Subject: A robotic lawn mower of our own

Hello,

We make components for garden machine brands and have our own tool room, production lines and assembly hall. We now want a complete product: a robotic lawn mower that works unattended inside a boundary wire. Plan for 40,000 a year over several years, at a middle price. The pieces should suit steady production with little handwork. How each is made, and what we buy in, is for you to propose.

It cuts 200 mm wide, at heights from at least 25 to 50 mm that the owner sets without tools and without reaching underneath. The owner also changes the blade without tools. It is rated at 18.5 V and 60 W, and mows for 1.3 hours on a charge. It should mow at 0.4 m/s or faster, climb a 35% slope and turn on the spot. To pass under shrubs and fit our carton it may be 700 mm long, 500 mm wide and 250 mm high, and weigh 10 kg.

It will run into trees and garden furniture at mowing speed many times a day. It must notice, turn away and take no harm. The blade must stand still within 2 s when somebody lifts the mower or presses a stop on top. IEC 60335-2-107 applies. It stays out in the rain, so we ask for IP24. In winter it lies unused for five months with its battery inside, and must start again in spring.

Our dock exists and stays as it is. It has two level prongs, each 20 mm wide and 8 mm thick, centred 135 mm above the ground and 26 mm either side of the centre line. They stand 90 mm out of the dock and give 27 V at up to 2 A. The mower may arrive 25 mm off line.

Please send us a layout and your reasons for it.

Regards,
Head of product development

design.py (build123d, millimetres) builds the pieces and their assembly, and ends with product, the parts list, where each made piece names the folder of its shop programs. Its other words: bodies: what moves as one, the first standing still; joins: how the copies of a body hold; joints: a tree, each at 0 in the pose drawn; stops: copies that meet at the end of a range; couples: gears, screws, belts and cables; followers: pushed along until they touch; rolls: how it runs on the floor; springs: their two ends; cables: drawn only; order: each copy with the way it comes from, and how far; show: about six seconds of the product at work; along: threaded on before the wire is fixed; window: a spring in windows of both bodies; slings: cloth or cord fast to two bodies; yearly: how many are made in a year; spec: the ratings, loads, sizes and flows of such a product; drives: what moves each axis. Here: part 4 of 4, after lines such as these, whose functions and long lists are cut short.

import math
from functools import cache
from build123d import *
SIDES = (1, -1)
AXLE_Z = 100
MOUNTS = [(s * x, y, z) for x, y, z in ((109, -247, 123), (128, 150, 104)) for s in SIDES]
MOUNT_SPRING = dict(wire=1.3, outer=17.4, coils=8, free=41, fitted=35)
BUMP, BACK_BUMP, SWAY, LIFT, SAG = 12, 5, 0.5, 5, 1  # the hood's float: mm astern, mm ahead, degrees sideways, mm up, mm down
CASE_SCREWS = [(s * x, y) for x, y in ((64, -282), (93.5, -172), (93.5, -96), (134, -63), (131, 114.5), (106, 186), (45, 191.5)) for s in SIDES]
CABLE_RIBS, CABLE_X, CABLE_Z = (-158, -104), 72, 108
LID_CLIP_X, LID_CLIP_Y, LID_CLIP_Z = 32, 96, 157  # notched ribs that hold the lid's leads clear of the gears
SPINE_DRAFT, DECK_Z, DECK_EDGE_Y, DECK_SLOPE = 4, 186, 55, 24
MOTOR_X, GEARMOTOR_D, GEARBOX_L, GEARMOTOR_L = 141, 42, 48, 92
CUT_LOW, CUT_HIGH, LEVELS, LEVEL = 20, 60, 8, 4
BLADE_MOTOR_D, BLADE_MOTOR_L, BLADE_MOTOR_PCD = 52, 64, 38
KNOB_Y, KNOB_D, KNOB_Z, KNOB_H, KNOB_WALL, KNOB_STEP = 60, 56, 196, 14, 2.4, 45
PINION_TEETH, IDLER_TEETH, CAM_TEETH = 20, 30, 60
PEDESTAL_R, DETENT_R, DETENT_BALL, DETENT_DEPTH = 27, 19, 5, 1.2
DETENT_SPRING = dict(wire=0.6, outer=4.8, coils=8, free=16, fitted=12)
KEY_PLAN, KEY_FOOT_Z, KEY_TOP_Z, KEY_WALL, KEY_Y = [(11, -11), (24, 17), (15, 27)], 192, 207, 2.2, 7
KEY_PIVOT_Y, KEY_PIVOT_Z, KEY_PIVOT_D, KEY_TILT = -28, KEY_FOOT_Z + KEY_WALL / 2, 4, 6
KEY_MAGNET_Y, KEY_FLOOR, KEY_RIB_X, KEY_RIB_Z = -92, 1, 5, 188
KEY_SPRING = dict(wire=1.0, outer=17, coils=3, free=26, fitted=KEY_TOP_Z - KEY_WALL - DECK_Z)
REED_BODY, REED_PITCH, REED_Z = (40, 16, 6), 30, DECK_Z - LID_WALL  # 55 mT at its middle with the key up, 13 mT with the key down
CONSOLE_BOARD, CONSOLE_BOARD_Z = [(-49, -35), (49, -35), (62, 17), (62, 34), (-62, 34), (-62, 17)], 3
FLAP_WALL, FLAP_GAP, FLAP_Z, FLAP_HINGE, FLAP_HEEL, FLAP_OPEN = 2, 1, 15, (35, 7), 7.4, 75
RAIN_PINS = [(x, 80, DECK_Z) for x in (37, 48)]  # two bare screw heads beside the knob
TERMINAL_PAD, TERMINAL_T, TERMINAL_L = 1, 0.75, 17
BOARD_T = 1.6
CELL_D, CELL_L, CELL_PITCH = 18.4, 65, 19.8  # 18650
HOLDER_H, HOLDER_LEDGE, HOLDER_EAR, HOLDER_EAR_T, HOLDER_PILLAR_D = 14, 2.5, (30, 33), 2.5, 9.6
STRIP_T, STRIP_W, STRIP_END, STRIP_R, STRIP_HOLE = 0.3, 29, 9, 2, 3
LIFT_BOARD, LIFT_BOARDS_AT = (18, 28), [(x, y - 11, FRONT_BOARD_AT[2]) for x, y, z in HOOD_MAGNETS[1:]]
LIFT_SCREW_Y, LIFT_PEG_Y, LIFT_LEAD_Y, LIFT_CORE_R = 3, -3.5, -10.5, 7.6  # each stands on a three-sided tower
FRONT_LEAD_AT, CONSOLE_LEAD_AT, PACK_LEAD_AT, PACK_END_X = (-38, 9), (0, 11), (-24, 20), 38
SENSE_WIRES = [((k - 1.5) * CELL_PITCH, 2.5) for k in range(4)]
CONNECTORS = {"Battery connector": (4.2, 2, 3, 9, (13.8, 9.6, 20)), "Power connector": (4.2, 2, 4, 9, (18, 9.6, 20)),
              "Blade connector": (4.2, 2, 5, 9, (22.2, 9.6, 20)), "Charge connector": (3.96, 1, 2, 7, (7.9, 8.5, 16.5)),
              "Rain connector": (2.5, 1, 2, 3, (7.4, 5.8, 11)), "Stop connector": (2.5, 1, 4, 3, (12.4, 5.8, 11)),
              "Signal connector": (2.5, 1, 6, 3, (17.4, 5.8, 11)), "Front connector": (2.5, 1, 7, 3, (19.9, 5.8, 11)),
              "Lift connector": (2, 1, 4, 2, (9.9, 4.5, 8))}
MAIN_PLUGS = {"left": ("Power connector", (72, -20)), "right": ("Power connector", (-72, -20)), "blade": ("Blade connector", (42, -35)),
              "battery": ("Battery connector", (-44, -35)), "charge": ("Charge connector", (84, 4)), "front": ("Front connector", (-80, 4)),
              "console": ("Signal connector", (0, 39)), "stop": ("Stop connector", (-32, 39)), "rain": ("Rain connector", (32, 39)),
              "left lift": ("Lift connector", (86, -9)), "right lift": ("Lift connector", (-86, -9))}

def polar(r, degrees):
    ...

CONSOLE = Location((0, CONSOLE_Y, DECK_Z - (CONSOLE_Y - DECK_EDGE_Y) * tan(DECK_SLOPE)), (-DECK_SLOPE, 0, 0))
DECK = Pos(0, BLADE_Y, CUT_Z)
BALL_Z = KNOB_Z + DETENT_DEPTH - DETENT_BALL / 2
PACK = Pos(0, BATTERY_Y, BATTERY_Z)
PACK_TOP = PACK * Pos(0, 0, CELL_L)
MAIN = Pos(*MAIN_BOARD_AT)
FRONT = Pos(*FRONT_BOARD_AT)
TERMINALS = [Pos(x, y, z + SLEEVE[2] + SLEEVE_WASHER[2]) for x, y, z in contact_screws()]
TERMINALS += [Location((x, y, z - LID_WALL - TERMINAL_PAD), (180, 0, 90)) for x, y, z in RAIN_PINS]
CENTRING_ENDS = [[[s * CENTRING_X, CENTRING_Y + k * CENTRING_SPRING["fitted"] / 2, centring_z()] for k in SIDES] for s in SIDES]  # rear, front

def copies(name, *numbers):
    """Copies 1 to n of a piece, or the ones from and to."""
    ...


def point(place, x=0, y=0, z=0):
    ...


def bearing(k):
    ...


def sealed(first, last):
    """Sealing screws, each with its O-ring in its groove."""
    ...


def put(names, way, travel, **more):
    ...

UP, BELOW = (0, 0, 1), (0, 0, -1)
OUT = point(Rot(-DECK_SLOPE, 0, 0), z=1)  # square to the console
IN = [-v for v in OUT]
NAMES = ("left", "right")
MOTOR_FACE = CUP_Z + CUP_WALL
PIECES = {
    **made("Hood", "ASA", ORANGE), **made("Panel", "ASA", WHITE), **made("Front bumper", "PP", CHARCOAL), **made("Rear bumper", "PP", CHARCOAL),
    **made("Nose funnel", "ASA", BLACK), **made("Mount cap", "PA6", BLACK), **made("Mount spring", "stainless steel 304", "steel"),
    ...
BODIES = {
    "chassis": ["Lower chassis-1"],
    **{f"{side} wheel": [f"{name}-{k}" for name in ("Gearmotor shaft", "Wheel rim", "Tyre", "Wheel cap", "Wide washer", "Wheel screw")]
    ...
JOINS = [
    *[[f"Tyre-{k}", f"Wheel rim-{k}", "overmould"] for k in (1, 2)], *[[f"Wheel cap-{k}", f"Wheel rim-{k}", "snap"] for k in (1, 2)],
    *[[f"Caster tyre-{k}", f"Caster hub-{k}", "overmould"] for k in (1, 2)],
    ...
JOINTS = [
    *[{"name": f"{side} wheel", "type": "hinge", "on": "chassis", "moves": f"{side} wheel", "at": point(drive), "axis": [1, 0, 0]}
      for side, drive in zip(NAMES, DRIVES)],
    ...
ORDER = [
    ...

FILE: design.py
    {"group": "console", "steps": [
        {"put": ["Console-1"]}, put("Window-1", OUT, 10), put("Keymat-1", IN, 20), put("@console board", IN, 20), put(copies("Console board screw", 4), IN, 15),
        put("Flap-1", OUT, 20), put("Hinge pin-1", (1, 0, 0), 14), put("Hinge pin-2", (-1, 0, 0), 14)]},
    {"group": "upper chassis", "steps": [
        {"put": ["Upper chassis-1"]}, put(sealed(15, 16), UP, 15), put(copies("Ring terminal", 3, 4), BELOW, 15), put(copies("Terminal nut", 3, 4), BELOW, 15),
        put("Stop sensor-1", BELOW, 50), put(copies("Sensor screw", 2), BELOW, 50), put("Console gasket-1", OUT, 10),
        put("@console", OUT, 20), put(copies("Console screw", 4), IN, 18)]},
    {"group": "stop key", "steps": [{"put": ["Stop key-1"]}, put("Magnet-1", UP, 10)]},
    {"group": "hood", "steps": [
        {"put": ["Hood-1"]}, put("Panel-1", UP, 30), put(copies("Panel screw", 6), BELOW, 20), put(copies("Magnet", 2, 4), BELOW, 10),
        {"put": ["Nose funnel-1"], "path": [[0, 4, -3], [0, 24, 0], [0, 0, -110]]}, put(copies("Funnel screw", 2), BELOW, 20),
        put(["Front bumper-1", "Rear bumper-1"], BELOW, 60), put(copies("Bumper screw", 10), BELOW, 70),
        put(copies("Mount cap", 4), BELOW, 20), put(copies("Hood screw", 4), UP, 35)]},
    *[{"group": f"{side} contact", "steps": [
        {"put": [f"Charging contact-{k}"]}, put(sealed(12 + k, 12 + k), BELOW, 20), put(f"Contact sleeve-{k}", UP, 20), put(f"Face seal-{k}", UP, 20)]}
      for k, side in enumerate(NAMES, 1)],
    {"put": ["Lower chassis-1"]}, put("Breather-1", BELOW, 15),
    put([f"@{side} contact" for side in NAMES], BELOW, 60), *[put(copies(name, 2), UP, 35) for name in ("Contact washer", "Ring terminal", "Terminal nut")],
    *[step for k, s in enumerate(SIDES, 1) for step in (
        {"put": [f"Gearmotor-{k}", f"Gearmotor shaft-{k}"], "path": [[-s * 40.5, 0, 0], [0, 0, 90]]}, put(sealed(4 * k - 3, 4 * k), (s, 0, 0), 20),
        put(f"Shaft seal-{k}", (s, 0, 0), 45))],
    put("Cam gear-1", UP, 70), put("@mowing unit", UP, 165), put("Bellows-1", BELOW, 100), {"put": ["Cup tie-1"], "in_place": "tied"},
    put("Bellows ring-1", BELOW, 100), put(copies("Ring screw", 4), BELOW, 40), put("Guard-1", BELOW, 45), put(copies("Guard screw", 3), BELOW, 40),
    put("Carrier disc-1", BELOW, 35), put("Blade-1", BELOW, 20), put("@hand nut", BELOW, 15),
    put("@battery", UP, 40), put(copies("Pack screw", 2), UP, 75), put(["Front board-1", "@main board", *copies("Lift board", 2)], UP, 40),
    put(copies("Board screw", 3, 10), UP, 35),
    put("Pinion-1", UP, 20), put("Idler-1", UP, 20), put("Washer-1", UP, 10), put("Idler screw-1", UP, 15),
    put("Housing seal-1", UP, 60), put("@upper chassis", UP, 90), put(copies("Case screw", len(CASE_SCREWS)), UP, 25),
    *[step for k, (s, side) in enumerate(zip(SIDES, NAMES), 1) for step in (
        put(f"@{side} wheel", (s, 0, 0), 35), put(f"Wide washer-{k}", (s, 0, 0), 20), put(f"Wheel screw-{k}", (s, 0, 0), 30),
        put(f"Wheel cap-{k}", (s, 0, 0), 50),
        put(bearing(k), BELOW, 15), put(f"Bearing spacer-{k}", UP, 35),
        put(bearing(k + 2), UP, 20),
        put(f"@{side} caster", BELOW, 45), put(f"Clip-{k}", UP, 15), put(f"Plug-{k}", UP, 10))],
    put("Knob seal-1", UP, 15), put("Detent spring-1", UP, 25), put("Detent ball-1", UP, 10), put("Knob-1", UP, 15), put("Knob screw-1", UP, 25),
    put("Plug-3", UP, 10),
    put("Key spring-1", UP, 10), put("@stop key", UP, 35), put(copies("Washer", 2, 3), UP, 10), put(copies("Key screw", 2), UP, 20),
    put(copies("Mount spring", 4) + copies("Centring spring", 2), UP, 30), put("Guide bush-1", UP, 12), put("Bush clip-1", (0, 1, 0), 25),
    put("@hood", UP, 170), put([*copies("Keeper washer", 2), "Wide washer-3"], BELOW, 10), put([*copies("Keeper screw", 2), "Guide screw-1"], BELOW, 40),
]

# Supply rails
#   VBAT   18.5 V (15 to 21), 12 A peak: ten cells, 5S2P, 85 Wh, through the pack board's 15 A fuse and protection switches, which trip without a processor,
#          by the battery lead and the main board's 10 A fuse: feeds the bulk capacitors and the wheel bridges
#          The pack's switches are also the main switch: they stay closed only while the processor holds the battery lead's AWAKE wire at plus
#   VM     VBAT through the 16 A contact of stop relay K1: feeds the blade bridge, with 14 uF; a diode returns braking current, and the processor reads it back
#   DOCK   27 V, 2 A from the dock: charging contacts, charging pair, 3 A fuse and surge diode, then a charger that holds 2 A and 20.7 V by itself
#   VSYS   VBAT or DOCK, through a diode each: feeds three step-down converters, so the dock starts a mower whose pack is flat or switched off
#   +12V   1 A: gate drivers, stop circuit and the relay's coil;  +4V, 2 A: radio
#   +5V    1 A: Hall sensors of the motors;  +3V3, 0.5 A, regulator on +5V: processor, sensors, display and its light
# Drives, sensors and stops
#   Wheel motors, 3 A peak each    one L6235PD three-phase bridge each (5.6 A peak); phases and Hall sensors in the left and right motor lead, 0.5 mm2.
#                                  Two Hall lines of each also go to an encoder input of the processor, which holds 0.45 m/s while mowing
#                                  and 0.2 m/s in reverse, and drives both wheels with equal torque into the dock
#   Blade motor, 7 A peak          three IR2104 half-bridge drivers, six 25 A MOSFETs and a shunt in each leg; phases and Hall sensors in the blade lead, 0.75 mm2
#   Brakes                         the wheel bridges short the windings, also after a stop; the blade bridge brakes at a steady 6.5 A into the pack
#   Stop key                       its magnet holds both channels of the stop sensor closed: one feeds K1 and frees the wheel brakes, the other tells the
#                                  processor; stop lead
#   Bump and lift                  a Hall sensor on the front board and on each lift board; front lead, left and right lift lead.
#                                  On the way into the dock, with the blade stopped, a knock counts only if DOCK doesn't follow within 2 s
#   Boundary wire                  two pickup coils on the front board; front lead
#   Display and keys               console board; console lead
#   Rain                           two electrodes beside the knob; rain pair.  Tilt sensor, radio and satellite receiver are on the main board.
# Only the stop, console and rain leads cross to the lid. Each has a loop over the main board, and is plugged with the lid held 100 mm up.
def lead(d, finish, start, *points, end):
    """A cable on the chassis through points; start and end are the ways in which it runs there."""
    chords = [Vector(b) - Vector(a) for a, b in zip(points, points[1:])]
    ways = [start, *[a / a.dot(a) + b / b.dot(b) for a, b in zip(chords, chords[1:])], end]  # along the arc through each point and its neighbours
    return {"d": d, "finish": finish, "through": [["chassis", list(p), list(Vector(way).normalized())] for p, way in zip(points, ways)]}


def plug_top(name, x=0):
    kind, at = MAIN_PLUGS[name]
    return point(MAIN, at[0] + x, at[1], BOARD_T + CONNECTORS[kind][-1][2])


def into_plug(name, r, x=0):
    """A quarter turn of radius r, from ahead down into a plug."""
    x, y, z = plug_top(name, x)
    return [(x, y - r + u, z + v) for u, v in (polar(r, a) for a in (90, 60, 30, 0))]


def along_wall(s, up=0):
    """Through the notched ribs, and over a gearmotor."""
    return [(s * 58, -196, 114 + up), *[(s * CABLE_X, y, CABLE_Z + up) for y in CABLE_RIBS], (s * 76, -52, 120 + up), (s * 84, 0, 125 + up),
            (s * 86, 64, 124 + up), (s * 80, 100, 128 + up)]


def lid_loop(s, aside=0):
    """From a clip in the lid, in one turn over the main board, to a plug at its rear edge."""
    turn = [(LID_CLIP_X, LID_CLIP_Y, LID_CLIP_Z), (33, 118, 148), (42, 138, 138), (58, 143, 133), (69, 132, 133), (62, 118, 132), (44, 116, 128),
            (31, 124, 125), (28, 139, 125)]
    return [(s * x + aside, y, z + aside) for x, y, z in turn]


AHEAD, ASTERN = (0, -1, 0), (0, 1, 0)
SHEATH, RED, BLUE = "black rubber", "red rubber", "blue rubber"
BLADE_LEAD = lead(5, SHEATH, UP, plug_top("blade"), (42, 85, 141), (43, 68, 149), (46, 10, 150), (36, -26, 170), (16, -52, 179.4),
                  point(DECK, -17, 0, MOTOR_FACE + BLADE_MOTOR_L), end=BELOW)
BLADE_LEAD["through"][-1][0] = "mowing unit"
CABLES = [
    *[lead(5, SHEATH, UP, plug_top(side), (s * 71, 100, 139), (s * 69, 84, 144), (s * 66, 68, 133), (s * 63, 54, 113), (s * 61, 38, 102),
           (s * 60, GEARMOTOR_D / 2 - 0.5, AXLE_Z), end=AHEAD) for s, side in zip(SIDES, NAMES)],
    BLADE_LEAD,
    lead(6, SHEATH, ASTERN, point(PACK_TOP, *PACK_LEAD_AT, HOLDER_LEDGE + BOARD_T + 3), (-27, -148, 174), (-44, -116, 166), (-52, -40, 152),
         (-46, 60, 151), (-45, 83, 143), plug_top("battery"), end=BELOW),
    lead(4, "grey rubber", ASTERN, point(FRONT, *FRONT_LEAD_AT, BOARD_T + 2), (-47, -220, 123), *along_wall(-1), *into_plug("front", 13), end=BELOW),
    *[lead(4, "grey rubber", (-s, 0, 0), (x, y + LIFT_LEAD_Y, z + BOARD_T + 2), (s * 114, 69, 125.5), (s * 100, 81, 123), (s * 89, 95, 124),
           *into_plug(f"{side} lift", 12.5), end=BELOW) for s, side, (x, y, z) in zip(SIDES, NAMES, LIFT_BOARDS_AT)],
    lead(2.4, RED, (1, 0, 0), point(TERMINALS[0], TERMINAL_L, 0, 1.65), (52, -258, 106), (52, -238, 113), (53, -220, 121), *along_wall(1, 1.6),
         *into_plug("charge", 7.5, 2), end=BELOW),
    lead(2.4, BLUE, (1, 0, 0), point(TERMINALS[1], TERMINAL_L, 0, 1.65), (3, -259, 105), (8, -243, 108), (22, -232, 112), (41, -227, 117), (51, -215, 117),
         *along_wall(1, -1), *into_plug("charge", 7.5, -2), end=BELOW),
    lead(4, "grey rubber", IN, point(CONSOLE, *CONSOLE_LEAD_AT, CONSOLE_BOARD_Z), (5, 134, 140), (15, 120, 137), (11, 103, 136), (-4, 97, 135),
         (-16, 109, 132), (-13, 127, 128), (-4, 140, 128.5), *into_plug("console", 13), end=BELOW),
    lead(3, "grey rubber", ASTERN, (-8, KEY_MAGNET_Y + REED_BODY[1] / 2, REED_Z - 3), (-8, -50, 179.8), (-10, -20, 179.5), (-22, 30, 176), (-31, 74, 163),
         *lid_loop(-1), *into_plug("stop", 10), end=BELOW),
    *[lead(1.6, "white rubber", AHEAD, point(place, TERMINAL_L, 0, 1.65), (x - 2, 48, 177), (x - 4, 40, 169), (x - 5, 50, 161), (LID_CLIP_X + 4 * k - 1, 78, 159),
           *lid_loop(1, 2 * k - 1), *into_plug("rain", 10, 2.5 * k - 1.25), end=BELOW)
      for k, (place, (x, _, _)) in enumerate(zip(TERMINALS[2:], RAIN_PINS))],
    # Inside the pack: the two ends, and a sense wire from each link
    lead(2.2, SHEATH, (-1, 0, 0), point(PACK, -2 * CELL_PITCH, 0, -1.3), point(PACK, -46, 0, -1.2), point(PACK, -54, 0, 1.5), point(PACK, -57, 0, 9),
         point(PACK, -57, 0, 20), point(PACK_TOP, -55, 0, -4),
         point(PACK_TOP, -53, 0, 6), point(PACK_TOP, -48, 0, 11), point(PACK_TOP, -41, 0, 10),
         point(PACK_TOP, -PACK_END_X, 0, HOLDER_LEDGE + BOARD_T), end=BELOW),
    lead(2.2, RED, UP, point(PACK_TOP, PACK_END_X, 0, STRIP_T), point(PACK_TOP, PACK_END_X, 0, HOLDER_LEDGE), end=UP),
    *[lead(1, "white rubber", UP, point(PACK, *at) if k % 2 else point(PACK_TOP, *at, STRIP_T), point(PACK_TOP, *at, HOLDER_LEDGE), end=UP)
      for k, at in enumerate(SENSE_WIRES)],
]

product = {
    "name": "Robotic lawn mower",
    "yearly": 40000,
    "pieces": PIECES,
    "bodies": BODIES,
    "joins": JOINS,
    "joints": JOINTS,
    "drives": [*[{"joint": f"{side} wheel", "by": [f"Gearmotor-{k}", f"Gearmotor shaft-{k}"], "rated": 3, "peak": 6, "speed": 384}
                 for k, side in enumerate(NAMES, 1)],
               {"joint": "blade", "by": ["Blade motor-1", "Blade motor shaft-1"], "rated": 0.13, "peak": 0.26, "speed": 26400}],
    "couples": [{"follows": "idler", "drive": "knob", "ratio": -PINION_TEETH / IDLER_TEETH, "between": ["Idler-1", "Pinion-1"]},
                {"follows": "cam", "drive": "idler", "ratio": -IDLER_TEETH / CAM_TEETH, "between": ["Cam gear-1", "Idler-1"]}],
    "followers": [{"joint": "cutting height", "between": ["Motor cup-1", "Cam gear-1"], "toward": -1},
                  {"joint": "detent", "between": ["Detent ball-1", "Knob-1"], "toward": 1}],
    "stops": [*[{"joint": "stop key", "at": tilt, "between": ["Stop key-1", "Upper chassis-1"]} for tilt in (0, KEY_TILT)],
              {"joint": "flap", "at": 0, "between": ["Flap-1", "Console-1"]}, {"joint": "flap", "at": FLAP_OPEN, "between": ["Flap-1", "Upper chassis-1"]},
              *[{"joint": "knob", "at": KNOB_STEP * (level - LEVEL), "between": ["Knob-1", "Upper chassis-1"]} for level in (0, LEVELS - 1)],
              *[{"joint": "hood bump.slide", "at": end, "between": ["Hood-1", "Lower chassis-1"]} for end in (BUMP, -BACK_BUMP)],
              {"joint": "hood lift", "at": LIFT, "between": ["Wide washer-3", "Guide bush-1"]},
              *[{"joint": "hood lift", "at": LIFT, "between": [name, "Lower chassis-1"]} for name in copies("Keeper washer", 2)],
              {"joint": "hood lift", "at": -SAG, "between": ["Hood-1", "Guide bush-1"]}],
    "springs": [*[{"copy": f"Mount spring-{k}", "from": ["chassis", [x, y, z]], "to": ["hood", [x, y, z + MOUNT_SPRING["fitted"]]]}
                  for k, (x, y, z) in enumerate(MOUNTS, 1)],
                *[{"copy": f"Centring spring-{k}", "from": ["chassis", rear], "to": ["hood", front], "window": True}
                  for k, (rear, front) in enumerate(CENTRING_ENDS, 1)],
                {"copy": "Key spring-1", "from": ["chassis", [0, KEY_Y, DECK_Z]], "to": ["stop key", [0, KEY_Y, DECK_Z + KEY_SPRING["fitted"]]]},
                {"copy": "Detent spring-1", "from": ["chassis", [0, KNOB_Y - DETENT_R, BALL_Z - DETENT_BALL / 2 - DETENT_SPRING["fitted"]]],
                 "to": ["detent", [0, KNOB_Y - DETENT_R, BALL_Z - DETENT_BALL / 2]]}],
    "slings": [["Bellows-1", "chassis", "mowing unit"]],  # a rubber bellows, which folds but carries and stops nothing
    "rolls": {"along": [0, -1, 0], "wheels": [[f"{side} {wheel}", f"{tyre}-{k}"]
                                              for wheel, tyre in (("wheel", "Tyre"), ("caster wheel", "Caster tyre")) for k, side in enumerate(NAMES, 1)]},
    "cables": CABLES,
    "order": ORDER,
    "show": [{"move": {"flap": 70, "knob": 135}, "seconds": 1}, {"move": {"flap": 0, "knob": -90}, "seconds": 1},
             {"move": {"roll": 500, "blade": -2880}, "seconds": 2.5, "steady": True}, {"move": {"hood bump.slide": BUMP, "blade": -3240}, "seconds": 0.3},
             {"move": {"hood bump.slide": 0, "roll": 350, "left swivel": 180, "right swivel": 180, "blade": -4320}, "seconds": 1.2},
             {"move": {"stop key": KEY_TILT}, "seconds": 0.4}],
    "spec": {"size": [430, 600, None], "grams": 9000, "volts": 18.5, "watts": 60, "ip": 24, "run_hours": 1.3},
}
